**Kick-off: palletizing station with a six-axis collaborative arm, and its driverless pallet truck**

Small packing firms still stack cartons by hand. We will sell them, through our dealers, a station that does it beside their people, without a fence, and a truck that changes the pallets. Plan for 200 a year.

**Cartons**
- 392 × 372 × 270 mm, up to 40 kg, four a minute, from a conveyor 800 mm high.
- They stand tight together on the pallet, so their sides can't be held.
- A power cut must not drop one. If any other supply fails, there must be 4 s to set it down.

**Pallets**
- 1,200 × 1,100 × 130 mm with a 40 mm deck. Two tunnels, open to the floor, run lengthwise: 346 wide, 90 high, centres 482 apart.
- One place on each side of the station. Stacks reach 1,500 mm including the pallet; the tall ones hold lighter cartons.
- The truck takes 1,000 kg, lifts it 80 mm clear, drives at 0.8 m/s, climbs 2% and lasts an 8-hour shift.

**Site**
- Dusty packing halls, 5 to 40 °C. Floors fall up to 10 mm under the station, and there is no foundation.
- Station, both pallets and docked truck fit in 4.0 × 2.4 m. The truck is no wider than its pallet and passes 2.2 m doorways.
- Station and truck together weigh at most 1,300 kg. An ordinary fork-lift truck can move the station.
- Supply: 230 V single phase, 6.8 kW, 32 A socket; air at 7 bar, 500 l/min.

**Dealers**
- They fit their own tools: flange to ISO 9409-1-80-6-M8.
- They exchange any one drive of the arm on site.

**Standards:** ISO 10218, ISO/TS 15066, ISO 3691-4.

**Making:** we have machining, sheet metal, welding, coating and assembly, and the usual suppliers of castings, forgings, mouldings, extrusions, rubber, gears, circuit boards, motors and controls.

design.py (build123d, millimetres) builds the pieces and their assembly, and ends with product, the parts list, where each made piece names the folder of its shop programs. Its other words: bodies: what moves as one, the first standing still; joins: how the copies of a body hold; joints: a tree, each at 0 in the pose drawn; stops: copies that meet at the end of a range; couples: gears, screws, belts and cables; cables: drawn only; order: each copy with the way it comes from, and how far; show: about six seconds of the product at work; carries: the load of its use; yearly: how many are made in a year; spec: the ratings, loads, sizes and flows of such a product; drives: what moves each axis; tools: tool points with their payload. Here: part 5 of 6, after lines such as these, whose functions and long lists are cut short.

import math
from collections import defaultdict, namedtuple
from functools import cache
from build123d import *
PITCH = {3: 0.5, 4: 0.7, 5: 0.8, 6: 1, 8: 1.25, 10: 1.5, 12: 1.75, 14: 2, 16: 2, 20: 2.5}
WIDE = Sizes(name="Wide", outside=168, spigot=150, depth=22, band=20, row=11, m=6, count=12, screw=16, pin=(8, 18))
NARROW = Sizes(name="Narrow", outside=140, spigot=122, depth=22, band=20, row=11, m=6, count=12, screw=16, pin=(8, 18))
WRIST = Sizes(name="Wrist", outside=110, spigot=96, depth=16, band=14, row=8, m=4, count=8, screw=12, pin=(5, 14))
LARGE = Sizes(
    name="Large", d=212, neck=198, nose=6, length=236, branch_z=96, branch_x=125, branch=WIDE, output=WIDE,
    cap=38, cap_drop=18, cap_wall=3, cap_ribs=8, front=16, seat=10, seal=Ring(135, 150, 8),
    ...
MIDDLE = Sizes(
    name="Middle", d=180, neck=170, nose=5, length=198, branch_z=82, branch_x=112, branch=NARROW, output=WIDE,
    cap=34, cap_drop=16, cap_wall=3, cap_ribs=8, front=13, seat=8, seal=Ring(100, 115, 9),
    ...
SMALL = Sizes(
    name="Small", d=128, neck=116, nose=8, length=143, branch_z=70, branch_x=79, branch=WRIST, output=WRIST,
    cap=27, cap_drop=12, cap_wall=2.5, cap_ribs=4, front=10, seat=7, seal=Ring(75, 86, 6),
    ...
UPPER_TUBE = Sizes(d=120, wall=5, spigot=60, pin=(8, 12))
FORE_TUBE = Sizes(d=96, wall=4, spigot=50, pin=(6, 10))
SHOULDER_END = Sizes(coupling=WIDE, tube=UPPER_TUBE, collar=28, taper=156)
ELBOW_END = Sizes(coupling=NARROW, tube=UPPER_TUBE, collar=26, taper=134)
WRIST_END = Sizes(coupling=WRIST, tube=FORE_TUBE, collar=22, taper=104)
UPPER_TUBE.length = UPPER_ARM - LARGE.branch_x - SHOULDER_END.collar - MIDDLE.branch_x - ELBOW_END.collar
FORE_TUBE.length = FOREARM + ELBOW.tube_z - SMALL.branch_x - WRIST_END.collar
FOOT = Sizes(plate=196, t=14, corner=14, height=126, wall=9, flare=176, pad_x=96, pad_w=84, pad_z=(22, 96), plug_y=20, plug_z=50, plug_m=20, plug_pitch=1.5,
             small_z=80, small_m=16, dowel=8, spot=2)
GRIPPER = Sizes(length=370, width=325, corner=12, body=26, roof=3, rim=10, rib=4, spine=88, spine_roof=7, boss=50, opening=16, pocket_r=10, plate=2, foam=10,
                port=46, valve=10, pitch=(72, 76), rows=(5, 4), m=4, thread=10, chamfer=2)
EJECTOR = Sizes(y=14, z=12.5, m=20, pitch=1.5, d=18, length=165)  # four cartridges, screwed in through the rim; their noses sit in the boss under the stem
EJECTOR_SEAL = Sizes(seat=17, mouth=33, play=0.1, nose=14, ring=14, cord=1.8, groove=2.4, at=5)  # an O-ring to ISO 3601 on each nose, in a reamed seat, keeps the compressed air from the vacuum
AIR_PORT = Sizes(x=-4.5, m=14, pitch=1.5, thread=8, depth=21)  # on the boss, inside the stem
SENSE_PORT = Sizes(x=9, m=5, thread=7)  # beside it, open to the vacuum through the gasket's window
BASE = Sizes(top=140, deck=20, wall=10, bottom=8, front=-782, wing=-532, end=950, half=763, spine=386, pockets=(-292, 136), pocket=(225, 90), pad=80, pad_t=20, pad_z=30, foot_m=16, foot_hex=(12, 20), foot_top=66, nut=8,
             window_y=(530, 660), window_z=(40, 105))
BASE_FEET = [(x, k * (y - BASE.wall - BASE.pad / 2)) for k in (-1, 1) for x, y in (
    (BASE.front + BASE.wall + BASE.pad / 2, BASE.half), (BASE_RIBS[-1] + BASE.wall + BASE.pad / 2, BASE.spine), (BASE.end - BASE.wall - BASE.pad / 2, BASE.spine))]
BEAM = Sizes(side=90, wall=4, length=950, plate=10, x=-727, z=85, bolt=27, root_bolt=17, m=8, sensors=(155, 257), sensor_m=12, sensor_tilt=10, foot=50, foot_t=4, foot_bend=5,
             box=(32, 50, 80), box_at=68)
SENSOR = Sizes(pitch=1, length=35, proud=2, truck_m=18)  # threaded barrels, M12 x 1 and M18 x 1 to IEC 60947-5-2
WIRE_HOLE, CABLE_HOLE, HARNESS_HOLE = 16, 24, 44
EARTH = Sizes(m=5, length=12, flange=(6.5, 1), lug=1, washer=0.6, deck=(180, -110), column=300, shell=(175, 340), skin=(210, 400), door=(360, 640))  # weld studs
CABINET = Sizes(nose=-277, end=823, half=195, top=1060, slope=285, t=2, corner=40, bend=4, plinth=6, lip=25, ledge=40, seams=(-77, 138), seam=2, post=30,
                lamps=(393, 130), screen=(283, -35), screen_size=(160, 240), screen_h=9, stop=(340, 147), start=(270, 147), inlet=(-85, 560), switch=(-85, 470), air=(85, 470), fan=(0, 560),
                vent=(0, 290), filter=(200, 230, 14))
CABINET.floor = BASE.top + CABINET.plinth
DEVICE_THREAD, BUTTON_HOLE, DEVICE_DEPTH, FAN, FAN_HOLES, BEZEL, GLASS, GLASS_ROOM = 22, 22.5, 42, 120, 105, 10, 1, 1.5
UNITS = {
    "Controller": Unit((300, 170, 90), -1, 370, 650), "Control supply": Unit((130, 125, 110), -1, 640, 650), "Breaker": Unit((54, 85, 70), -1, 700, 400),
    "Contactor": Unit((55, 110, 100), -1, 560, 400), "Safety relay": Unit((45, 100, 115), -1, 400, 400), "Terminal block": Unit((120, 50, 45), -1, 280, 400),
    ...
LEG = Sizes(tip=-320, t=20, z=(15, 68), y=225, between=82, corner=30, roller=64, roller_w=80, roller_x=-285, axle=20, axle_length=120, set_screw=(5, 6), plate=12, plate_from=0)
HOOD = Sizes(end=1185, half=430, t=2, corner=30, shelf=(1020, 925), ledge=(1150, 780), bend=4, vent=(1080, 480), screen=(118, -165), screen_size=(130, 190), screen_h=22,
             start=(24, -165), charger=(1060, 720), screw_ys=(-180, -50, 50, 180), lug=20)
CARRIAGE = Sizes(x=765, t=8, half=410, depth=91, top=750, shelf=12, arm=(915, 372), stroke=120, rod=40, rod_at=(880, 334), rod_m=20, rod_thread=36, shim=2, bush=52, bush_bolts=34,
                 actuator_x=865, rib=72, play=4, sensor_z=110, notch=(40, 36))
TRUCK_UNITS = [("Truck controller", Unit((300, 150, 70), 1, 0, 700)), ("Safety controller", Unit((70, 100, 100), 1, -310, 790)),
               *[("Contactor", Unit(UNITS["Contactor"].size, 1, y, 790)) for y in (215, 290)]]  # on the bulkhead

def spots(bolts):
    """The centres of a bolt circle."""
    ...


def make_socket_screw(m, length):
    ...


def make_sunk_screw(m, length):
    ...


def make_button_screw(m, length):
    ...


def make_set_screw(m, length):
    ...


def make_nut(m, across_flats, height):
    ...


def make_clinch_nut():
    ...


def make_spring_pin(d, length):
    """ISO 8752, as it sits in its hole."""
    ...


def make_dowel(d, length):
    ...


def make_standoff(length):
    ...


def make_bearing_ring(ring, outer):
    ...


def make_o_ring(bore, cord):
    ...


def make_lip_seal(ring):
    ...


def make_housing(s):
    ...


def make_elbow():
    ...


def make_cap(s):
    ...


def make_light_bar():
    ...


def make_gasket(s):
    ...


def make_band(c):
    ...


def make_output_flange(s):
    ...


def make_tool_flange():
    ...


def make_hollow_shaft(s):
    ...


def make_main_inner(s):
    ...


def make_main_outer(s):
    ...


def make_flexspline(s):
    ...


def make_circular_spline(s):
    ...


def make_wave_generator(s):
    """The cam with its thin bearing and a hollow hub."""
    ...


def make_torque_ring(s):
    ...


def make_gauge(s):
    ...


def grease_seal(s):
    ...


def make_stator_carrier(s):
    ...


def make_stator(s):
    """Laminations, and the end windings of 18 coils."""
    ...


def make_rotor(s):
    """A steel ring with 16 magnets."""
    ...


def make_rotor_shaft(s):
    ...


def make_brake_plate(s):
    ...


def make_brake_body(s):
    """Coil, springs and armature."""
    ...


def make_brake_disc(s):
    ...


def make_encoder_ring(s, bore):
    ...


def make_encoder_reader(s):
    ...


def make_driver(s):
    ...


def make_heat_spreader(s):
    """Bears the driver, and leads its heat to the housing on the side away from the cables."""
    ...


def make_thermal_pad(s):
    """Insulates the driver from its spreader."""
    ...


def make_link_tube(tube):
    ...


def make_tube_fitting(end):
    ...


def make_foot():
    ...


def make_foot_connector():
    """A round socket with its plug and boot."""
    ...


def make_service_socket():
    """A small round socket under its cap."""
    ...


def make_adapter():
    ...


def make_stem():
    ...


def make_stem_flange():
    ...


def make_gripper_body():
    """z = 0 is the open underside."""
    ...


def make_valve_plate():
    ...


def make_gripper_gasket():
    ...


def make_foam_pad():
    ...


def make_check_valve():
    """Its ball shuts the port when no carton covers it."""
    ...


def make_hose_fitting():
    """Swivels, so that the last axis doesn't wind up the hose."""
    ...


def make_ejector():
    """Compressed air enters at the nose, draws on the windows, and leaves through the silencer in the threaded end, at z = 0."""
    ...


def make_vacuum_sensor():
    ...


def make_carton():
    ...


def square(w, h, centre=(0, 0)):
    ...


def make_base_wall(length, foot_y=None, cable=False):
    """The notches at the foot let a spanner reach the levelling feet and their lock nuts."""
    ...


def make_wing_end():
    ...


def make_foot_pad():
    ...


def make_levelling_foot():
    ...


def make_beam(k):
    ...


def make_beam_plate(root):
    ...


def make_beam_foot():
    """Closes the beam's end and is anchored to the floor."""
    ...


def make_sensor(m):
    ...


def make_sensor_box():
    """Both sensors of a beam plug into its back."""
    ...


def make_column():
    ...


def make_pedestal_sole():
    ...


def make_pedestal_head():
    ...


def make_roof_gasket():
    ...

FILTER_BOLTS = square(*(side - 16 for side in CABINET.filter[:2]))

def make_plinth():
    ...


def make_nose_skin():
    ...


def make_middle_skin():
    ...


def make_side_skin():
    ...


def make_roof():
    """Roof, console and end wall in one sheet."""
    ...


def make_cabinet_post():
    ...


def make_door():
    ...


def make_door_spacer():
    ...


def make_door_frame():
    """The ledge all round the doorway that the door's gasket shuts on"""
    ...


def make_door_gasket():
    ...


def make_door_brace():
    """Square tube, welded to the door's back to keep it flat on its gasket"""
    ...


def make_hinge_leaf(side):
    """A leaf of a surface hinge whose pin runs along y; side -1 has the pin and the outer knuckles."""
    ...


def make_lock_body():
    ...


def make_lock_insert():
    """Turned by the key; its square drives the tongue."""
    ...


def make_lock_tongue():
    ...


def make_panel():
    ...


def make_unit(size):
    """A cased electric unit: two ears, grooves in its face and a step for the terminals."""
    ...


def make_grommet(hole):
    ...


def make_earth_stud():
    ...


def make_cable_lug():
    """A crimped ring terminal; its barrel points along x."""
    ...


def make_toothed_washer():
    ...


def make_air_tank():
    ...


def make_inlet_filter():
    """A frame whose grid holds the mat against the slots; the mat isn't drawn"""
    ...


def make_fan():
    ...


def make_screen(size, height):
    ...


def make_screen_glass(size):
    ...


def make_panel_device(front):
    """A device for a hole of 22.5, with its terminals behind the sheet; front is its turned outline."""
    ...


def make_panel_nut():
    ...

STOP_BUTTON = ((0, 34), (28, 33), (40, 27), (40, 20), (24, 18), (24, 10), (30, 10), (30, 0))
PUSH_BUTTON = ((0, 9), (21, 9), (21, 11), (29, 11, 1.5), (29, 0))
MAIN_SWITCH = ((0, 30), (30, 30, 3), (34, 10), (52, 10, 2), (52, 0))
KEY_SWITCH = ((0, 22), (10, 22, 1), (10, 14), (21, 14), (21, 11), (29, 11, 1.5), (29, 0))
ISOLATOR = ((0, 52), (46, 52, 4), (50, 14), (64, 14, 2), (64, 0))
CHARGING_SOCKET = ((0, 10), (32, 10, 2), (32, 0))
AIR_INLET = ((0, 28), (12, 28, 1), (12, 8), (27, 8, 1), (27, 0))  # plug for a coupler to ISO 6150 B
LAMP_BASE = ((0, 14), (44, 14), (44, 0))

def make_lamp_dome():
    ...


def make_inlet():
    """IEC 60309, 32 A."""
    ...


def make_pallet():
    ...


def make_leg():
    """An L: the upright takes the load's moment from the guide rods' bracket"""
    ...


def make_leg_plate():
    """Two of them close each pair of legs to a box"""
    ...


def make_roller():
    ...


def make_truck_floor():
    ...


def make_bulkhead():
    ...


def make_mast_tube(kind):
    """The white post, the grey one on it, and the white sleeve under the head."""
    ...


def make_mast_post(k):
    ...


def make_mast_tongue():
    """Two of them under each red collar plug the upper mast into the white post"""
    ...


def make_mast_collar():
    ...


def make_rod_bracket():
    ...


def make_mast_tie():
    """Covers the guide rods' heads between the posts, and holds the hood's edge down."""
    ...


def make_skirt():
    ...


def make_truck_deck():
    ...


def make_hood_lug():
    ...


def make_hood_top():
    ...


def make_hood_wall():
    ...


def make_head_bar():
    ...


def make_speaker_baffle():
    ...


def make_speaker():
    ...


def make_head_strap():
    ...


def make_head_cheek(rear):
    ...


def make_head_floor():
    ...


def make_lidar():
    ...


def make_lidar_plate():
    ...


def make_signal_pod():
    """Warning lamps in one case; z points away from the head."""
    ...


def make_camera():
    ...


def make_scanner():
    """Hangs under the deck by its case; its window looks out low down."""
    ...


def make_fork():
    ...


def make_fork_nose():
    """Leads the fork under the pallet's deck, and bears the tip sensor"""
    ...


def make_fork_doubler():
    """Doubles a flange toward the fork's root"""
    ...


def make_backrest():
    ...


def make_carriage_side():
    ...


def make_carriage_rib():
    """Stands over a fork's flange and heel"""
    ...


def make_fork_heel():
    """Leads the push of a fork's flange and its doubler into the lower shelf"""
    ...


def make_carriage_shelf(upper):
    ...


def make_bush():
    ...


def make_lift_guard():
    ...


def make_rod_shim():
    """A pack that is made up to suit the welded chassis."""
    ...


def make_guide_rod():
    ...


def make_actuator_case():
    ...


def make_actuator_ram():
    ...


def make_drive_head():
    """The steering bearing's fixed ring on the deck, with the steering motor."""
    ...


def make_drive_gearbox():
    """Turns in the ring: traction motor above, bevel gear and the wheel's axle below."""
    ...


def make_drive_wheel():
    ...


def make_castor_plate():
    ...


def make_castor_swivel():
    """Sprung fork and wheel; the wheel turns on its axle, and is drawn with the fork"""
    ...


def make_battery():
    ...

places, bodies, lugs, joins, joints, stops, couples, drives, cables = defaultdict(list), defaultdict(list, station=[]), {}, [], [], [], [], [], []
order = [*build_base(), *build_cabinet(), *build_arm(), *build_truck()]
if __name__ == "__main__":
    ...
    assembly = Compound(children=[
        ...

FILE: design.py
        *[place * make_base_wall(BASE.half - BASE.spine + BASE.wall) for place in places["Wing wall"]],  # Wing wall
        *[place * make_wing_end() for place in places["Wing end"]],  # Wing end
        *[place * make_base_wall(2 * (BASE.spine - BASE.wall), BASE_FEET[4][1], True) for place in places["Base rib"]],  # Base rib
        *[place * make_foot_pad() for place in places["Foot pad"]],  # Foot pad
        *[place * make_nut(BASE.foot_m, 24, BASE.nut) for place in places["Lock nut"]],  # Lock nut
        *[place * make_levelling_foot() for place in places["Levelling foot"]],  # Levelling foot
        *[place * make_earth_stud() for place in places["Earth stud"]],  # Earth stud
        *[place * make_cable_lug() for place in places["Cable lug"]],  # Cable lug
        *[place * make_toothed_washer() for place in places["Toothed washer"]],  # Toothed washer
        *[place * make_nut(EARTH.m, 8, 4.7) for place in places["Earth nut"]],  # Earth nut
        *[place * make_beam(-1) for place in places["Beam"]],  # Beam
        *[place * make_beam_plate(True) for place in places["Beam root plate"]],  # Beam root plate
        *[place * make_beam_plate(False) for place in places["Beam plate"]],  # Beam plate
        *[place * make_beam_foot() for place in places["Beam foot"]],  # Beam foot
        *[place * make_sensor(BEAM.sensor_m) for place in places["Pallet sensor"]],  # Pallet sensor
        *[place * make_sensor_box() for place in places["Sensor box"]],  # Sensor box
        *[place * make_grommet(CABLE_HOLE) for place in places["Grommet 24"]],  # Grommet 24
        *[place * make_beam(1) for place in places["Far beam"]],  # Far beam
        *[place * make_pedestal_sole() for place in places["Pedestal sole"]],  # Pedestal sole
        *[place * make_column() for place in places["Column"]],  # Column
        *[place * make_pedestal_head() for place in places["Pedestal head"]],  # Pedestal head
        *[place * make_roof_gasket() for place in places["Roof gasket"]],  # Roof gasket
        *[place * make_grommet(HARNESS_HOLE) for place in places["Grommet 44"]],  # Grommet 44
        *[place * make_panel() for place in places["Electrics plate"]],  # Electrics plate
        *[place * make_unit(UNITS["Controller"].size) for place in places["Controller"]],  # Controller
        *[place * make_unit(UNITS["Control supply"].size) for place in places["Control supply"]],  # Control supply
        *[place * make_unit(UNITS["Breaker"].size) for place in places["Breaker"]],  # Breaker
        *[place * make_unit(UNITS["Contactor"].size) for place in places["Contactor"]],  # Contactor
        *[place * make_unit(UNITS["Safety relay"].size) for place in places["Safety relay"]],  # Safety relay
        *[place * make_unit(UNITS["Terminal block"].size) for place in places["Terminal block"]],  # Terminal block
        *[place * make_unit(UNITS["Bus terminals"].size) for place in places["Bus terminals"]],  # Bus terminals
        *[place * make_unit(UNITS["Drive supply"].size) for place in places["Drive supply"]],  # Drive supply
        *[place * make_unit(UNITS["Braking resistor"].size) for place in places["Braking resistor"]],  # Braking resistor
        *[place * make_unit(UNITS["Air valve"].size) for place in places["Air valve"]],  # Air valve
        *[place * make_unit(UNITS["Air service unit"].size) for place in places["Air service unit"]],  # Air service unit
        *[place * make_unit(UNITS["Buffer battery"].size) for place in places["Buffer battery"]],  # Buffer battery
        *[place * make_air_tank() for place in places["Air tank"]],  # Air tank
        *[place * make_plinth() for place in places["Plinth"]],  # Plinth
        *[place * make_nose_skin() for place in places["Nose skin"]],  # Nose skin
        *[place * make_roof() for place in places["Roof"]],  # Roof
        *[place * make_middle_skin() for place in places["Middle skin"]],  # Middle skin
        *[place * make_side_skin() for place in places["Side skin"]],  # Side skin
        *[place * make_cabinet_post() for place in places["Cabinet post"]],  # Cabinet post
        *[place * make_clinch_nut() for place in places["Clinch nut"]],  # Clinch nut
        *[place * make_door_spacer() for place in places["Door spacer"]],  # Door spacer
        *[place * make_door_frame() for place in places["Door frame"]],  # Door frame
        *[place * make_screen(CABINET.screen_size, CABINET.screen_h) for place in places["Touch screen"]],  # Touch screen
        *[place * make_screen_glass(CABINET.screen_size) for place in places["Touch screen glass"]],  # Touch screen glass
        *[place * make_panel_device(STOP_BUTTON) for place in places["Stop button"]],  # Stop button
        *[place * make_panel_nut() for place in places["Panel nut"]],  # Panel nut
        *[place * make_panel_device(PUSH_BUTTON) for place in places["Start button"]],  # Start button
        *[place * make_panel_device(MAIN_SWITCH) for place in places["Main switch"]],  # Main switch
        *[place * make_panel_device(AIR_INLET) for place in places["Air inlet"]],  # Air inlet
        *[place * make_lamp_dome() for place in places["Lamp dome"]],  # Lamp dome
        *[place * make_panel_device(LAMP_BASE) for place in places["Lamp base"]],  # Lamp base
        *[place * make_inlet() for place in places["Mains inlet"]],  # Mains inlet
        *[place * make_fan() for place in places["Fan"]],  # Fan
        *[place * make_inlet_filter() for place in places["Inlet filter"]],  # Inlet filter
        *[place * make_door() for place in places["Door"]],  # Door
        *[place * make_door_brace() for place in places["Door brace"]],  # Door brace
        *[place * make_door_gasket() for place in places["Door gasket"]],  # Door gasket
        *[place * make_lock_insert() for place in places["Lock insert"]],  # Lock insert
        *[place * make_lock_tongue() for place in places["Lock tongue"]],  # Lock tongue
        *[place * make_lock_body() for place in places["Lock body"]],  # Lock body
        *[place * make_hinge_leaf(-1) for place in places["Hinge fixed leaf"]],  # Hinge fixed leaf
        *[place * make_hinge_leaf(1) for place in places["Hinge door leaf"]],  # Hinge door leaf
        *[place * make_foot() for place in places["Foot"]],  # Foot
        *[place * make_foot_connector() for place in places["Foot connector"]],  # Foot connector
        *[place * make_service_socket() for place in places["Service socket"]],  # Service socket
        *[place * make_main_inner(LARGE) for place in places["Large main bearing inner ring"]],  # Large main bearing inner ring
        *[place * make_main_outer(LARGE) for place in places["Large main bearing outer ring"]],  # Large main bearing outer ring
        *[place * make_hollow_shaft(LARGE) for place in places["Large hollow shaft"]],  # Large hollow shaft
        *[place * make_flexspline(LARGE) for place in places["Large flexspline"]],  # Large flexspline
        *[place * make_circular_spline(LARGE) for place in places["Large circular spline"]],  # Large circular spline
        *[place * make_torque_ring(LARGE) for place in places["Large torque ring"]],  # Large torque ring
        *[place * make_gauge(LARGE) for place in places["Large gauge bridge"]],  # Large gauge bridge
        *[place * make_stator_carrier(LARGE) for place in places["Large stator carrier"]],  # Large stator carrier
        *[place * make_stator(LARGE) for place in places["Large stator"]],  # Large stator
        *[place * make_wave_generator(LARGE) for place in places["Large wave generator"]],  # Large wave generator
        *[place * make_rotor_shaft(LARGE) for place in places["Large rotor shaft"]],  # Large rotor shaft
        *[place * make_rotor(LARGE) for place in places["Large rotor"]],  # Large rotor
        *[place * make_brake_disc(LARGE) for place in places["Large brake disc"]],  # Large brake disc
        *[place * make_bearing_ring(LARGE.small, False) for place in places["Large shaft bearing inner ring"]],  # Large shaft bearing inner ring
        *[place * make_bearing_ring(LARGE.small, True) for place in places["Large shaft bearing outer ring"]],  # Large shaft bearing outer ring
        *[place * make_bearing_ring(LARGE.big, False) for place in places["Large cam bearing inner ring"]],  # Large cam bearing inner ring
        *[place * make_bearing_ring(LARGE.big, True) for place in places["Large cam bearing outer ring"]],  # Large cam bearing outer ring
        *[place * make_lip_seal(grease_seal(LARGE)) for place in places["Large grease seal"]],  # Large grease seal
        *[place * make_lip_seal(LARGE.seal) for place in places["Large output seal"]],  # Large output seal
        *[place * make_encoder_ring(LARGE, LARGE.ring_seats[0]) for place in places["Large motor encoder ring"]],  # Large motor encoder ring
        *[place * make_encoder_ring(LARGE, LARGE.ring_seats[1]) for place in places["Large output encoder ring"]],  # Large output encoder ring
        *[place * make_housing(LARGE) for place in places["Large housing"]],  # Large housing
        *[place * make_brake_plate(LARGE) for place in places["Large brake plate"]],  # Large brake plate
        *[place * make_driver(LARGE) for place in places["Large driver"]],  # Large driver
        *[place * make_thermal_pad(LARGE) for place in places["Large thermal pad"]],  # Large thermal pad
        *[place * make_brake_body(LARGE) for place in places["Large brake body"]],  # Large brake body
        *[place * make_encoder_reader(LARGE) for place in places["Large encoder reader"]],  # Large encoder reader
        *[place * make_heat_spreader(LARGE) for place in places["Large heat spreader"]],  # Large heat spreader

        *[place * make_output_flange(LARGE) for place in places["Large output flange"]],  # Large output flange
        *[place * make_band(WIDE) for place in places["Foot band"]],  # Foot band
        *[place * make_band(WIDE) for place in places["Wide band"]],  # Wide band
        *[place * make_link_tube(UPPER_TUBE) for place in places["Upper arm tube"]],  # Upper arm tube
        *[place * make_tube_fitting(SHOULDER_END) for place in places["Shoulder fitting"]],  # Shoulder fitting
        *[place * make_tube_fitting(ELBOW_END) for place in places["Elbow fitting"]],  # Elbow fitting
        *[place * make_main_inner(MIDDLE) for place in places["Middle main bearing inner ring"]],  # Middle main bearing inner ring
        *[place * make_main_outer(MIDDLE) for place in places["Middle main bearing outer ring"]],  # Middle main bearing outer ring
        *[place * make_hollow_shaft(MIDDLE) for place in places["Middle hollow shaft"]],  # Middle hollow shaft
        *[place * make_flexspline(MIDDLE) for place in places["Middle flexspline"]],  # Middle flexspline
        *[place * make_circular_spline(MIDDLE) for place in places["Middle circular spline"]],  # Middle circular spline
        *[place * make_torque_ring(MIDDLE) for place in places["Middle torque ring"]],  # Middle torque ring
        *[place * make_gauge(MIDDLE) for place in places["Middle gauge bridge"]],  # Middle gauge bridge
        *[place * make_stator_carrier(MIDDLE) for place in places["Middle stator carrier"]],  # Middle stator carrier
        *[place * make_stator(MIDDLE) for place in places["Middle stator"]],  # Middle stator
        *[place * make_wave_generator(MIDDLE) for place in places["Middle wave generator"]],  # Middle wave generator
        *[place * make_rotor_shaft(MIDDLE) for place in places["Middle rotor shaft"]],  # Middle rotor shaft
        *[place * make_rotor(MIDDLE) for place in places["Middle rotor"]],  # Middle rotor
        *[place * make_brake_disc(MIDDLE) for place in places["Middle brake disc"]],  # Middle brake disc
        *[place * make_bearing_ring(MIDDLE.small, False) for place in places["Middle shaft bearing inner ring"]],  # Middle shaft bearing inner ring
        *[place * make_bearing_ring(MIDDLE.small, True) for place in places["Middle shaft bearing outer ring"]],  # Middle shaft bearing outer ring
        *[place * make_bearing_ring(MIDDLE.big, False) for place in places["Middle cam bearing inner ring"]],  # Middle cam bearing inner ring
        *[place * make_bearing_ring(MIDDLE.big, True) for place in places["Middle cam bearing outer ring"]],  # Middle cam bearing outer ring
        *[place * make_lip_seal(grease_seal(MIDDLE)) for place in places["Middle grease seal"]],  # Middle grease seal
        *[place * make_lip_seal(MIDDLE.seal) for place in places["Middle output seal"]],  # Middle output seal
        *[place * make_encoder_ring(MIDDLE, MIDDLE.ring_seats[0]) for place in places["Middle motor encoder ring"]],  # Middle motor encoder ring
        *[place * make_encoder_ring(MIDDLE, MIDDLE.ring_seats[1]) for place in places["Middle output encoder ring"]],  # Middle output encoder ring
        *[place * make_housing(MIDDLE) for place in places["Middle housing"]],  # Middle housing
        *[place * make_brake_plate(MIDDLE) for place in places["Middle brake plate"]],  # Middle brake plate
        *[place * make_brake_body(MIDDLE) for place in places["Middle brake body"]],  # Middle brake body
        *[place * make_encoder_reader(MIDDLE) for place in places["Middle encoder reader"]],  # Middle encoder reader
        *[place * make_heat_spreader(MIDDLE) for place in places["Middle heat spreader"]],  # Middle heat spreader
        *[place * make_output_flange(MIDDLE) for place in places["Middle output flange"]],  # Middle output flange
        *[place * make_band(NARROW) for place in places["Narrow band"]],  # Narrow band
        *[place * make_link_tube(FORE_TUBE) for place in places["Forearm tube"]],  # Forearm tube
        *[place * make_elbow() for place in places["Elbow"]],  # Elbow
        *[place * make_tube_fitting(WRIST_END) for place in places["Wrist fitting"]],  # Wrist fitting
        *[place * make_main_inner(SMALL) for place in places["Small main bearing inner ring"]],  # Small main bearing inner ring
        *[place * make_main_outer(SMALL) for place in places["Small main bearing outer ring"]],  # Small main bearing outer ring
        *[place * make_hollow_shaft(SMALL) for place in places["Small hollow shaft"]],  # Small hollow shaft
        *[place * make_flexspline(SMALL) for place in places["Small flexspline"]],  # Small flexspline
        *[place * make_circular_spline(SMALL) for place in places["Small circular spline"]],  # Small circular spline
        *[place * make_torque_ring(SMALL) for place in places["Small torque ring"]],  # Small torque ring
        *[place * make_gauge(SMALL) for place in places["Small gauge bridge"]],  # Small gauge bridge
        *[place * make_stator_carrier(SMALL) for place in places["Small stator carrier"]],  # Small stator carrier
        *[place * make_stator(SMALL) for place in places["Small stator"]],  # Small stator
        *[place * make_wave_generator(SMALL) for place in places["Small wave generator"]],  # Small wave generator
        *[place * make_rotor_shaft(SMALL) for place in places["Small rotor shaft"]],  # Small rotor shaft
        *[place * make_rotor(SMALL) for place in places["Small rotor"]],  # Small rotor
        *[place * make_brake_disc(SMALL) for place in places["Small brake disc"]],  # Small brake disc
        *[place * make_bearing_ring(SMALL.small, False) for place in places["Small shaft bearing inner ring"]],  # Small shaft bearing inner ring
        *[place * make_bearing_ring(SMALL.small, True) for place in places["Small shaft bearing outer ring"]],  # Small shaft bearing outer ring
        *[place * make_bearing_ring(SMALL.big, False) for place in places["Small cam bearing inner ring"]],  # Small cam bearing inner ring
        *[place * make_bearing_ring(SMALL.big, True) for place in places["Small cam bearing outer ring"]],  # Small cam bearing outer ring
        *[place * make_lip_seal(grease_seal(SMALL)) for place in places["Small grease seal"]],  # Small grease seal
        *[place * make_lip_seal(SMALL.seal) for place in places["Small output seal"]],  # Small output seal
        *[place * make_encoder_ring(SMALL, SMALL.ring_seats[0]) for place in places["Small motor encoder ring"]],  # Small motor encoder ring
        *[place * make_encoder_ring(SMALL, SMALL.ring_seats[1]) for place in places["Small output encoder ring"]],  # Small output encoder ring
        *[place * make_housing(SMALL) for place in places["Small housing"]],  # Small housing
        *[place * make_brake_plate(SMALL) for place in places["Small brake plate"]],  # Small brake plate
        *[place * make_driver(SMALL) for place in places["Small driver"]],  # Small driver
        *[place * make_thermal_pad(SMALL) for place in places["Small thermal pad"]],  # Small thermal pad
        *[place * make_brake_body(SMALL) for place in places["Small brake body"]],  # Small brake body
        *[place * make_encoder_reader(SMALL) for place in places["Small encoder reader"]],  # Small encoder reader
        *[place * make_heat_spreader(SMALL) for place in places["Small heat spreader"]],  # Small heat spreader
        *[place * make_output_flange(SMALL) for place in places["Small output flange"]],  # Small output flange
        *[place * make_band(WRIST) for place in places["Wrist band"]],  # Wrist band
        *[place * make_tool_flange() for place in places["Tool flange"]],  # Tool flange
        *[place * make_gasket(LARGE) for place in places["Large gasket"]],  # Large gasket
        *[place * make_cap(LARGE) for place in places["Large cap"]],  # Large cap
        *[place * make_gasket(MIDDLE) for place in places["Middle gasket"]],  # Middle gasket
        *[place * make_cap(MIDDLE) for place in places["Middle cap"]],  # Middle cap
        *[place * make_gasket(SMALL) for place in places["Small gasket"]],  # Small gasket
        *[place * make_cap(SMALL) for place in places["Small cap"]],  # Small cap
        *[place * make_light_bar() for place in places["Light bar"]],  # Light bar
        *[place * make_adapter() for place in places["Gripper adapter"]],  # Gripper adapter
        *[place * make_stem() for place in places["Stem"]],  # Stem
        *[place * make_stem_flange() for place in places["Stem flange"]],  # Stem flange
        *[place * make_valve_plate() for place in places["Valve plate"]],  # Valve plate
        *[place * make_foam_pad() for place in places["Foam pad"]],  # Foam pad
        *[place * make_check_valve() for place in places["Check valve"]],  # Check valve
        *[place * make_ejector() for place in places["Ejector"]],  # Ejector
        *[place * make_o_ring(EJECTOR_SEAL.ring, EJECTOR_SEAL.cord) for place in places["Ejector O-ring"]],  # Ejector O-ring
        *[place * make_hose_fitting() for place in places["Hose fitting"]],  # Hose fitting
        *[place * make_vacuum_sensor() for place in places["Vacuum sensor"]],  # Vacuum sensor
        *[place * make_carton() for place in places["Carton"]],  # Carton
        *[place * make_gripper_body() for place in places["Gripper body"]],  # Gripper body
        *[place * make_gripper_gasket() for place in places["Gripper gasket"]],  # Gripper gasket
        *[place * make_truck_floor() for place in places["Truck floor"]],  # Truck floor
        *[place * make_skirt() for place in places["Skirt"]],  # Skirt
        *[place * make_truck_deck() for place in places["Truck deck"]],  # Truck deck
        *[place * make_bulkhead() for place in places["Bulkhead"]],  # Bulkhead
        *[place * make_leg() for place in places["Leg"]],  # Leg
        *[place * make_mast_post(-1) for place in places["Mast post"]],  # Mast post
        *[place * make_mast_post(1) for place in places["Switch post"]],  # Switch post
        *[place * make_rod_bracket() for place in places["Rod bracket"]],  # Rod bracket
        *[place * make_hood_lug() for place in places["Hood lug"]],  # Hood lug
        *[place * make_leg_plate() for place in places["Leg plate"]],  # Leg plate
        *[place * make_grommet(WIRE_HOLE) for place in places["Grommet 16"]],  # Grommet 16
        *[place * make_panel_device(ISOLATOR) for place in places["Battery isolator"]],  # Battery isolator
        *[place * make_dowel(LEG.axle, LEG.axle_length) for place in places["Roller axle"]],  # Roller axle
        *[place * make_roller() for place in places["Fork roller"]],  # Fork roller
        *[place * make_castor_plate() for place in places["Castor plate"]],  # Castor plate
        *[place * make_castor_swivel() for place in places["Castor swivel"]],  # Castor swivel
        *[place * make_drive_head() for place in places["Drive ring"]],  # Drive ring
        *[place * make_drive_gearbox() for place in places["Drive gearbox"]],  # Drive gearbox
        *[place * make_drive_wheel() for place in places["Drive wheel"]],  # Drive wheel
        *[place * make_actuator_case() for place in places["Lift actuator"]],  # Lift actuator
        *[place * make_actuator_ram() for place in places["Lift ram"]],  # Lift ram
        *[place * make_backrest() for place in places["Backrest"]],  # Backrest
        *[place * make_fork() for place in places["Fork"]],  # Fork
        *[place * make_carriage_side() for place in places["Carriage side"]],  # Carriage side
        *[place * make_carriage_rib() for place in places["Carriage rib"]],  # Carriage rib
        *[place * make_fork_heel() for place in places["Fork heel"]],  # Fork heel
        *[place * make_fork_doubler() for place in places["Fork doubler"]],  # Fork doubler
        *[place * make_fork_nose() for place in places["Fork nose"]],  # Fork nose
        *[place * make_sensor(SENSOR.truck_m) for place in places["Fork sensor"]],  # Fork sensor
        *[place * make_carriage_shelf(False) for place in places["Lower shelf"]],  # Lower shelf
        *[place * make_carriage_shelf(True) for place in places["Upper shelf"]],  # Upper shelf
        *[place * make_bush() for place in places["Guide bush"]],  # Guide bush
        *[place * make_guide_rod() for place in places["Guide rod"]],  # Guide rod
        *[place * make_rod_shim() for place in places["Rod shim"]],  # Rod shim
        *[place * make_lift_guard() for place in places["Lift guard"]],  # Lift guard
        *[place * make_unit(dict(TRUCK_UNITS)["Truck controller"].size) for place in places["Truck controller"]],  # Truck controller
        *[place * make_unit(dict(TRUCK_UNITS)["Safety controller"].size) for place in places["Safety controller"]],  # Safety controller
        *[place * make_battery() for place in places["Battery"]],  # Battery
        *[place * make_scanner() for place in places["Safety scanner"]],  # Safety scanner
        *[place * make_hood_wall() for place in places["Hood wall"]],  # Hood wall
        *[place * make_hood_top() for place in places["Hood top"]],  # Hood top
        *[place * make_screen(HOOD.screen_size, HOOD.screen_h) for place in places["Truck screen"]],  # Truck screen
        *[place * make_screen_glass(HOOD.screen_size) for place in places["Truck screen glass"]],  # Truck screen glass
        *[place * make_panel_device(CHARGING_SOCKET) for place in places["Charging socket"]],  # Charging socket
        *[place * make_mast_tie() for place in places["Mast tie"]],  # Mast tie
        *[place * make_panel_device(KEY_SWITCH) for place in places["Key switch"]],  # Key switch
        *[place * make_mast_collar() for place in places["Red collar"]],  # Red collar
        *[place * make_mast_tongue() for place in places["Mast tongue"]],  # Mast tongue
        *[place * make_mast_tube("upper") for place in places["Upper post"]],  # Upper post
        *[place * make_mast_collar() for place in places["Sleeve collar"]],  # Sleeve collar
        *[place * make_mast_tube("sleeve") for place in places["Mast sleeve"]],  # Mast sleeve
        *[place * make_head_floor() for place in places["Head floor"]],  # Head floor
        *[place * make_head_cheek(False) for place in places["Head front cheek"]],  # Head front cheek
        *[place * make_head_cheek(True) for place in places["Head rear cheek"]],  # Head rear cheek
        *[place * make_head_bar() for place in places["Head bar"]],  # Head bar
        *[place * make_speaker_baffle() for place in places["Speaker baffle"]],  # Speaker baffle
        *[place * make_camera() for place in places["Camera"]],  # Camera
        *[place * make_signal_pod() for place in places["Signal pod"]],  # Signal pod
        *[place * make_speaker() for place in places["Speaker"]],  # Speaker
        *[place * make_head_strap() for place in places["Head strap"]],  # Head strap
        *[place * make_lidar_plate() for place in places["Lidar plate"]],  # Lidar plate
        *[place * make_lidar() for place in places["Lidar"]],  # Lidar
        *[place * make_pallet() for place in places["Pallet"]],  # Pallet
        *[place * make_button_screw(4, 8) for place in places["Button screw M4x8"]],  # Button screw M4x8
        *[place * make_button_screw(4, 10) for place in places["Button screw M4x10"]],  # Button screw M4x10
        *[place * make_button_screw(5, 8) for place in places["Button screw M5x8"]],  # Button screw M5x8
        *[place * make_button_screw(5, 10) for place in places["Button screw M5x10"]],  # Button screw M5x10
        *[place * make_button_screw(6, 10) for place in places["Button screw M6x10"]],  # Button screw M6x10
        *[place * make_button_screw(6, 12) for place in places["Button screw M6x12"]],  # Button screw M6x12
        *[place * make_button_screw(8, 12) for place in places["Button screw M8x12"]],  # Button screw M8x12
        *[place * make_dowel(3, 8) for place in places["Dowel 3x8"]],  # Dowel 3x8
        *[place * make_dowel(8, 16) for place in places["Dowel 8x16"]],  # Dowel 8x16
        *[place * make_dowel(8, 20) for place in places["Dowel 8x20"]],  # Dowel 8x20
        *[place * make_socket_screw(3, 10) for place in places["Screw M3x10"]],  # Screw M3x10
        *[place * make_socket_screw(3, 18) for place in places["Screw M3x18"]],  # Screw M3x18
        *[place * make_socket_screw(3, 35) for place in places["Screw M3x35"]],  # Screw M3x35
        *[place * make_socket_screw(4, 8) for place in places["Screw M4x8"]],  # Screw M4x8
        *[place * make_socket_screw(4, 10) for place in places["Screw M4x10"]],  # Screw M4x10
        *[place * make_socket_screw(4, 12) for place in places["Screw M4x12"]],  # Screw M4x12
        *[place * make_socket_screw(4, 25) for place in places["Screw M4x25"]],  # Screw M4x25
        *[place * make_socket_screw(4, 50) for place in places["Screw M4x50"]],  # Screw M4x50
        *[place * make_socket_screw(5, 8) for place in places["Screw M5x8"]],  # Screw M5x8
        *[place * make_socket_screw(5, 14) for place in places["Screw M5x14"]],  # Screw M5x14
        *[place * make_socket_screw(5, 25) for place in places["Screw M5x25"]],  # Screw M5x25
        *[place * make_socket_screw(5, 30) for place in places["Screw M5x30"]],  # Screw M5x30
        *[place * make_socket_screw(6, 16) for place in places["Screw M6x16"]],  # Screw M6x16
        *[place * make_socket_screw(6, 20) for place in places["Screw M6x20"]],  # Screw M6x20
        *[place * make_socket_screw(6, 30) for place in places["Screw M6x30"]],  # Screw M6x30
        *[place * make_socket_screw(8, 16) for place in places["Screw M8x16"]],  # Screw M8x16
        *[place * make_socket_screw(8, 20) for place in places["Screw M8x20"]],  # Screw M8x20
        *[place * make_socket_screw(8, 25) for place in places["Screw M8x25"]],  # Screw M8x25
        *[place * make_socket_screw(8, 40) for place in places["Screw M8x40"]],  # Screw M8x40
        *[place * make_socket_screw(10, 45) for place in places["Screw M10x45"]],  # Screw M10x45
        *[place * make_socket_screw(10, 50) for place in places["Screw M10x50"]],  # Screw M10x50
        *[place * make_socket_screw(12, 25) for place in places["Screw M12x25"]],  # Screw M12x25
        *[place * make_socket_screw(12, 30) for place in places["Screw M12x30"]],  # Screw M12x30
        *[place * make_socket_screw(12, 35) for place in places["Screw M12x35"]],  # Screw M12x35
        *[place * make_socket_screw(14, 30) for place in places["Screw M14x30"]],  # Screw M14x30
        *[place * make_socket_screw(20, 40) for place in places["Screw M20x40"]],  # Screw M20x40
        *[place * make_set_screw(5, 6) for place in places["Set screw M5x6"]],  # Set screw M5x6
        *[place * make_spring_pin(5, 14) for place in places["Spring pin 5x14"]],  # Spring pin 5x14
        *[place * make_spring_pin(5, 20) for place in places["Spring pin 5x20"]],  # Spring pin 5x20
        *[place * make_spring_pin(6, 10) for place in places["Spring pin 6x10"]],  # Spring pin 6x10
        *[place * make_spring_pin(8, 12) for place in places["Spring pin 8x12"]],  # Spring pin 8x12
        *[place * make_spring_pin(8, 18) for place in places["Spring pin 8x18"]],  # Spring pin 8x18
        *[place * make_standoff(8) for place in places["Standoff M3x8"]],  # Standoff M3x8
        *[place * make_standoff(10) for place in places["Standoff M3x10"]],  # Standoff M3x10
        *[place * make_sunk_screw(4, 12) for place in places["Sunk screw M4x12"]],  # Sunk screw M4x12
        *[place * make_sunk_screw(6, 16) for place in places["Sunk screw M6x16"]],  # Sunk screw M6x16
    ])


def made(name, material, finish, folder=None, **more):
    return {name: {"folder": folder or name.lower().replace(" ", "_"), "material": material, "finish": finish, **more}}


def bought(name, what, material, finish, grams, threads=(), **more):
    return {name: {"bought": what, "material": material, "finish": finish, "grams": grams, **({"threads": list(threads)} if threads else {}), **more}}


def tapped(pattern, m, z0, z1, male=False, fine=None):
    return [{"male": male, "d": m, "pitch": fine or PITCH[m], "from": [round(x, 3), round(y, 3), z0], "to": [round(x, 3), round(y, 3), z1]} for x, y in pattern]


def panel_thread(z0, z1, male=True):
    return [{"male": male, "d": DEVICE_THREAD, "pitch": 1.5, "from": [0, 0, z0], "to": [0, 0, z1]}]


WHITE, BLACK, GREY = "white paint", "#1c1c1e paint", "#a2a5aa paint"
# The castings are heat treated to T6 before they are machined
STEEL, SHEET, CAST, BAR, HARD_BAR = "mild steel S235", "steel DC01", "aluminium A356", "aluminium 6061-T6", "aluminium 7075-T6"


def joint_pieces(s):
    n, g = s.name, s.grams
    # The reducer runs in grease, between the output seal and the grease seal; its teeth and its oval cam aren't drawn
    gear = f"strain wave reducer, high-torque hollow cup set {s.gear}, {s.ratio} to 1, {s.average} N m average, {s.peak} N m peak"
    main = f"bolted crossed roller bearing {s.boss_bore} x {s.od} x {s.main}, roller circle {s.race}, {s.tilt} N m allowed tilt"  # the reducer maker's output bearing
    motor = f"frameless torque motor {s.motor} x {s.stack}, bore {s.rotor_bore}, {s.motor_nm} N m, {s.rpm} rpm, 48 V"
    brake = f"spring-applied hollow-shaft brake {s.brake_nm} N m, 24 V, bore {s.journal}, {s.brake} x {s.brake_h}"
    encoder = f"dual absolute magnetic encoder {s.encoder}, 19 bit, with a turn counter that needs no battery, 5 V"  # its zero is taught at the coupling's missing pin
    pieces = {
        **made(f"{n} housing", CAST, WHITE), **made(f"{n} cap", "PC-ABS", "white plastic"), **made(f"{n} gasket", "rubber EPDM", "grey rubber"),
        **made(f"{n} output flange", HARD_BAR, "aluminium"), **made(f"{n} hollow shaft", "steel C45", "blackened steel"), **made(f"{n} torque ring", HARD_BAR, "aluminium"),
        **made(f"{n} stator carrier", BAR, "aluminium"), **made(f"{n} rotor shaft", HARD_BAR, "aluminium"), **made(f"{n} brake plate", "steel C45", "bright steel"),
        **made(f"{n} heat spreader", "aluminium 5052-H32", "aluminium"),
        **bought(f"{n} circular spline", gear, "cast iron", "grey steel", g["spline"]), **bought(f"{n} flexspline", gear, "alloy steel", "bright steel", g["cup"]),
        **bought(f"{n} wave generator", gear, "bearing steel", "bright steel", g["cam"], tapped(spots(s.rotor_bolts), s.rotor_bolts.m, s.z_hub, s.z_hub - 9.5)),
        **bought(f"{n} main bearing inner ring", main, "bearing steel", "bright steel", g["inner"],
                 tapped(spots(s.out_bolts), s.out_bolts.m, s.front + 1, s.z_cup - 3) + tapped(spots(s.cup_bolts), s.cup_bolts.m, s.z_cup, s.front + 4)),
        **bought(f"{n} main bearing outer ring", main, "bearing steel", "bright steel", g["outer"]),
        **bought(f"{n} stator", motor, "laminated silicon steel, copper", "copper", g["stator"]), **bought(f"{n} rotor", motor, "steel ring with neodymium magnets", "nickel", g["rotor"]),
        **bought(f"{n} brake body", brake, "mild steel S235", "zinc steel", g["brake"], tapped(spots(s.post_bolts) + s.reader_holes, 3, s.z_back, s.z_back - 7.5)),
        **bought(f"{n} brake disc", brake, "steel with linings", "black linings", g["disc"]),
        **bought(f"{n} motor encoder ring", f"magnetic encoder ring {s.encoder}, bore {s.ring_seats[0]:g}", "stainless steel", "black magnetic rim on steel", round(s.encoder ** 2 / 95)),
        **bought(f"{n} output encoder ring", f"magnetic encoder ring {s.encoder}, bore {s.ring_seats[1]:g}", "stainless steel", "black magnetic rim on steel", round(s.encoder ** 2 / 60)),
        **bought(f"{n} encoder reader", encoder, "zinc die casting", "black plastic", 6), **bought(f"{n} gauge bridge", "strain gauge full bridge 350 ohm, potted", "epoxy", "orange plastic", 0.15)}
    for use, ring in (("shaft", s.small), ("cam", s.big)):
        for part, share in (("inner", 0.35), ("outer", 0.65)):
            grams = round(share * (ring.outside ** 2 - ring.bore ** 2) * ring.width * 0.0043)
            pieces |= bought(f"{n} {use} bearing {part} ring", f"thin section ball bearing {ring.bore} x {ring.outside} x {ring.width}, sealed, C3", "bearing steel", "bright steel", grams)
    for use, ring, rubber in (("output", s.seal, "NBR"), ("grease", grease_seal(s), "FKM")):  # the grease seal runs at the motor's speed
        pieces |= bought(f"{n} {use} seal", f"rotary shaft seal {ring.bore} x {ring.outside} x {ring.width}", f"rubber {rubber}", "black rubber", round(ring.outside * ring.width / 50))
    return pieces


def standard_pieces():
    # The screws of arm and truck have a locking patch, and those inside the joints are of class 12.9
    standards = {"Screw": "ISO4762", "Sunk screw": "ISO10642", "Button screw": "ISO7380", "Set screw": "ISO4026", "Dowel": "ISO2338"}
    pieces = {}
    for name in places:
        kind, _, size = name.rpartition(" ")
        if kind in standards:
            pieces[name] = {"bought": f"{standards[kind]} {size}"}
        elif kind == "Spring pin":
            d, length = map(int, size.split("x"))
            pieces |= bought(name, f"slotted spring pin ISO 8752 {d} x {length}", "spring steel", "blackened steel", round(0.0036 * d * d * length, 1))
    return pieces


RATINGS = {
    "Controller": ("robot controller with safety inputs, CAN master, 24 V 60 W", "#3c4046 paint", 3500), "Control supply": ("uninterruptible power supply 230 V to 24 V 10 A", "aluminium", 3200),
    "Breaker": ("two-pole circuit breaker with residual current trip, 230 V 32 A", "light grey plastic", 300), "Contactor": ("safety contactor 48 V 160 A with mirror contact, coil 24 V", "grey plastic", 900),
    "Safety relay": ("two-channel safety relay 24 V with delayed contacts, PL d, category 3", "yellow plastic", 300), "Terminal block": ("distribution terminal block, 230 V 41 A, with earth bar", "grey plastic", 250),
    "Bus terminals": ("distribution block 48 V 160 A, with plugs, fuses of 80, 80, 50 and 50 A, and data coupler", "grey plastic", 800),
    "Drive supply": ("power supply 230 V to 48 V 125 A, 6 kW", "aluminium", 8000), "Braking resistor": ("braking resistor with chopper, 48 V 300 W, with thermostat", "aluminium", 800),
    "Air valve": ("bistable 3/2 solenoid valve 24 V, G1/4, 1000 l/min", "black plastic", 450),
    "Air service unit": ("air filter and regulator with non-return valve and pressure switch 24 V, G1/4", "black plastic", 700),
    "Buffer battery": ("lithium iron phosphate buffer battery 48 V 5 Ah, 125 A for 10 s, with charger, diode and fuse", "dark grey paint", 4500),
    "Safety controller": ("safety controller 24 V, eight two-channel inputs, speed monitor, PL d, category 3", "yellow plastic", 450)}
DRIVE_UNIT = "steered drive wheel 180 x 60, traction motor 48 V 1100 W with brake, steering motor 200 W"
ACTUATOR = f"ball screw linear actuator 48 V 900 W, 20 kN, stroke {CARRIAGE.stroke}, with limit switches and brake"
CASTOR, HINGE, LOCK, LAMP = "sprung swivel castor 80, 400 kg", "surface hinge 50 x 50", "quarter-turn cabinet lock 22", "signal lamp 24 V 2 W, green"
SCREEN, TRUCK_SCREEN = "touch screen 10 inch, 24 V 10 W", "touch screen 8 inch, 24 V 8 W"

pieces = {
    **joint_pieces(LARGE), **joint_pieces(MIDDLE), **joint_pieces(SMALL), **standard_pieces(),
    **made("Foot", CAST, BLACK), **made("Elbow", CAST, WHITE), **made("Tool flange", HARD_BAR, "aluminium"), **made("Light bar", "PC", "#8fd08a plastic"),
    **made("Large driver", "FR4", "green"), **made("Small driver", "FR4", "green"), **made("Large thermal pad", "silicone", "grey rubber"), **made("Small thermal pad", "silicone", "grey rubber"),
    **{k: v for c in (WIDE, NARROW, WRIST) for k, v in made(f"{c.name} band", "silicone", "white rubber").items()}, **made("Foot band", "silicone", "black rubber", "wide_band"),
    **{k: v for name in ("Shoulder fitting", "Elbow fitting", "Wrist fitting", "Gripper adapter") for k, v in made(name, BAR, WHITE).items()},
    **{k: v for name in ("Upper arm tube", "Forearm tube", "Stem", "Stem flange") for k, v in made(name, BAR, BLACK).items()}, **made("Gripper body", BAR, "#1c1c1e anodised"),
    **made("Valve plate", "aluminium 5052-H32", BLACK), **made("Foam pad", "foam", "black foam"),
    **made("Gripper gasket", "rubber EPDM", "black rubber"), **made("Roof gasket", "rubber EPDM", "black rubber"), **made("Door gasket", "foam", "black foam"),
    **{k: v for name in ("Deck", "Side wall", "Front wall", "Wing wall", "Wing end", "Base rib", "Foot pad") for k, v in made(name, STEEL, BLACK).items()},
    **{k: v for name in ("Beam", "Far beam", "Beam plate", "Beam root plate", "Beam foot", "Pedestal sole", "Column", "Pedestal head", "Plinth", "Cabinet post", "Door brace", "Truck floor", "Bulkhead",
                         "Mast post", "Switch post", "Mast tongue", "Mast sleeve", "Rod bracket", "Skirt", "Truck deck", "Hood lug", "Head bar", "Speaker baffle") for k, v in made(name, STEEL, WHITE).items()},
    **{k: v for name in ("Nose skin", "Middle skin", "Side skin", "Roof", "Door", "Door spacer", "Door frame", "Mast tie", "Hood wall", "Hood top", "Head floor", "Head strap", "Head front cheek", "Head rear cheek")
       for k, v in made(name, SHEET, WHITE).items()},
    **{k: v for name in ("Leg", "Leg plate", "Fork", "Fork nose", "Fork doubler", "Fork heel", "Backrest", "Carriage side", "Carriage rib", "Lower shelf", "Upper shelf")
       for k, v in made(name, "structural steel S355", GREY).items()}, **made("Lift guard", SHEET, GREY),
    # The chassis is coated white; legs, grey posts and red collars are masked, and take their colours in further passes
    **made("Upper post", STEEL, GREY), **made("Red collar", STEEL, "#c0281e paint", "mast_collar"), **made("Sleeve collar", STEEL, WHITE, "mast_collar"), **made("Lidar plate", STEEL, "#c0281e paint"),
    **made("Electrics plate", STEEL, "zinc steel"),
    **{k: v for name, (what, finish, grams) in RATINGS.items() for k, v in bought(name, what, "steel and plastic", finish, grams).items()},
    **{k: v for n in (SMALL.standoff, LARGE.standoff) for k, v in bought(f"Standoff M3x{n}", f"brass board post M3, {n} high, with stud", "brass", "brass", 2,
                                                  tapped([(0, 0)], 3, 0, -6, True) + tapped([(0, 0)], 3, n, n - 6)).items()},
    **bought("Check valve", "ball check valve insert for foam grippers, 10", "aluminium", "aluminium", 2),
    **bought("Hose fitting", "rotary push-in fitting for 8 mm hose, M14 x 1.5", "brass", "nickel", 26, tapped([(0, 0)], AIR_PORT.m, 0, -AIR_PORT.thread, True, AIR_PORT.pitch)),
    **bought("Ejector", "three-stage vacuum ejector cartridge with silencer, M20 x 1.5, draws 360 l/min; set with medium-strength thread lock", "PA6-GF30", "black plastic", 35, tapped([(0, 0)], EJECTOR.m, 0, -GRIPPER.rim, True, EJECTOR.pitch)),
    "Ejector O-ring": {"bought": f"ORING {EJECTOR_SEAL.ring}x{EJECTOR_SEAL.cord}", "material": "rubber NBR"},
    **bought("Vacuum sensor", "vacuum sensor M5, 0 to -1 bar, 5 V", "brass", "nickel", 7, tapped([(0, 0)], SENSE_PORT.m, 0, -5, True)),
    **bought("Foot connector", "circular connector M20 x 1.5 with plug, 12 poles, 24 V 2 A", "PA6", "black plastic", 60, tapped([(0, 0)], FOOT.plug_m, 0, -12, True, FOOT.plug_pitch)),
    **bought("Service socket", "circular connector M16 x 1.5 with cap, 8 poles, 24 V 2 A", "PA6", "black plastic", 20, tapped([(0, 0)], FOOT.small_m, 0, -12, True, FOOT.plug_pitch)),
    **bought("Levelling foot", "levelling foot M16, base 66", "steel", "black plastic", 320, tapped([(0, 0)], BASE.foot_m, BASE.foot_hex[1], BASE.foot_top, True)),
    "Lock nut": {"bought": f"ISO4035 M{BASE.foot_m}"}, "Clinch nut": {"bought": "CLINCH M4"}, "Earth nut": {"bought": f"ISO4032 M{EARTH.m}"},
    **bought("Pallet sensor", "photoelectric sensor M12 x 1, 24 V", "brass", "dark grey plastic", 20, tapped([(0, 0)], BEAM.sensor_m, SENSOR.proud, -SENSOR.length, True, SENSOR.pitch)),
    **bought("Fork sensor", "photoelectric distance sensor M18 x 1, 24 V", "brass", "dark grey plastic", 40, tapped([(0, 0)], SENSOR.truck_m, SENSOR.proud, -SENSOR.length, True, SENSOR.pitch)),
    **bought("Sensor box", "junction box with two M12 sockets, 24 V", "PA6", "black plastic", 90),
    **bought("Air tank", "compressed air reservoir 7 l, 16 bar, with feet", "steel", "#2a4aa8 paint", 5200),
    **bought("Air inlet", "bulkhead air plug ISO 6150 B, M22 x 1.5, for 10 mm hose", "brass", "nickel", 90, panel_thread(0, -15)),
    **bought("Inlet filter", "air filter cassette 200 x 230 with G3 mat", "ABS", "light grey plastic", 220, tapped(FILTER_BOLTS, 4, 0, -10)),
    **bought("Fan", "fan 120 x 38, 24 V 6 W", "PBT", "black plastic", 280, tapped(square(FAN_HOLES, FAN_HOLES), 4, 0, -12)),
    **bought("Touch screen", SCREEN, "ABS", "white plastic", 920, tapped(square(*(v - 14 for v in CABINET.screen_size)), 4, 0, 7.5)),
    **bought("Truck screen", TRUCK_SCREEN, "ABS", "white plastic", 700, tapped(square(*(v - 14 for v in HOOD.screen_size)), 4, 0, 7.5)),
    **bought("Touch screen glass", SCREEN, "glass", "black plastic", 80), **bought("Truck screen glass", TRUCK_SCREEN, "glass", "black plastic", 50),
    **bought("Stop button", "emergency stop button 22, two breaking contacts, 24 V", "PA6", "#c0281e plastic", 60, panel_thread(0, -15)),
    **bought("Start button", "lit push button 22, 24 V", "PA6", "#5a9be0 plastic", 35, panel_thread(0, -15)), **bought("Key switch", "key switch 22, 24 V", "zinc", "chrome", 60, panel_thread(0, -15)),
    **bought("Main switch", "main switch 22, two poles, 230 V 40 A", "PA6", "light grey plastic", 110, panel_thread(0, -15)),
    **bought("Battery isolator", "load-break battery isolator switch 22, 48 V 125 A", "PA6", "#c0281e plastic", 160, panel_thread(0, -15)),
    **bought("Lamp base", LAMP, "PA6", "black plastic", 40, panel_thread(0, -15)), **bought("Lamp dome", LAMP, "PC", "#e6f7df plastic", 20),
    **bought("Panel nut", "panel nut M22 x 1.5", "zinc", "zinc steel", 8, panel_thread(0, -5, False)),
    **bought("Earth stud", "weld stud M5 x 12, ISO 13918 PT, steel 4.8, copper plated", STEEL, "copper plated steel", 1.6, tapped([(0, 0)], EARTH.m, 2, EARTH.length, True)),
    **bought("Cable lug", "crimp ring terminal M5 for 4 mm2", "copper", "tin", 1.5),
    **bought("Charging socket", "charging socket 22 with cap, two poles, 48 V 30 A", "PA6", "black plastic", 45, panel_thread(0, -15)),
    **{k: v for hole in (WIRE_HOLE, CABLE_HOLE, HARNESS_HOLE) for k, v in bought(f"Grommet {hole}", f"push-in rubber grommet for a {hole} mm hole", "rubber EPDM", "black rubber", hole // 8).items()},
    **bought("Toothed washer", "toothed lock washer DIN 6798 for M5", "spring steel", "zinc steel", 0.3),
    **bought("Mains inlet", "appliance inlet IEC 60309, 230 V 32 A", "PA6", "#2a4aa8 plastic", 170),
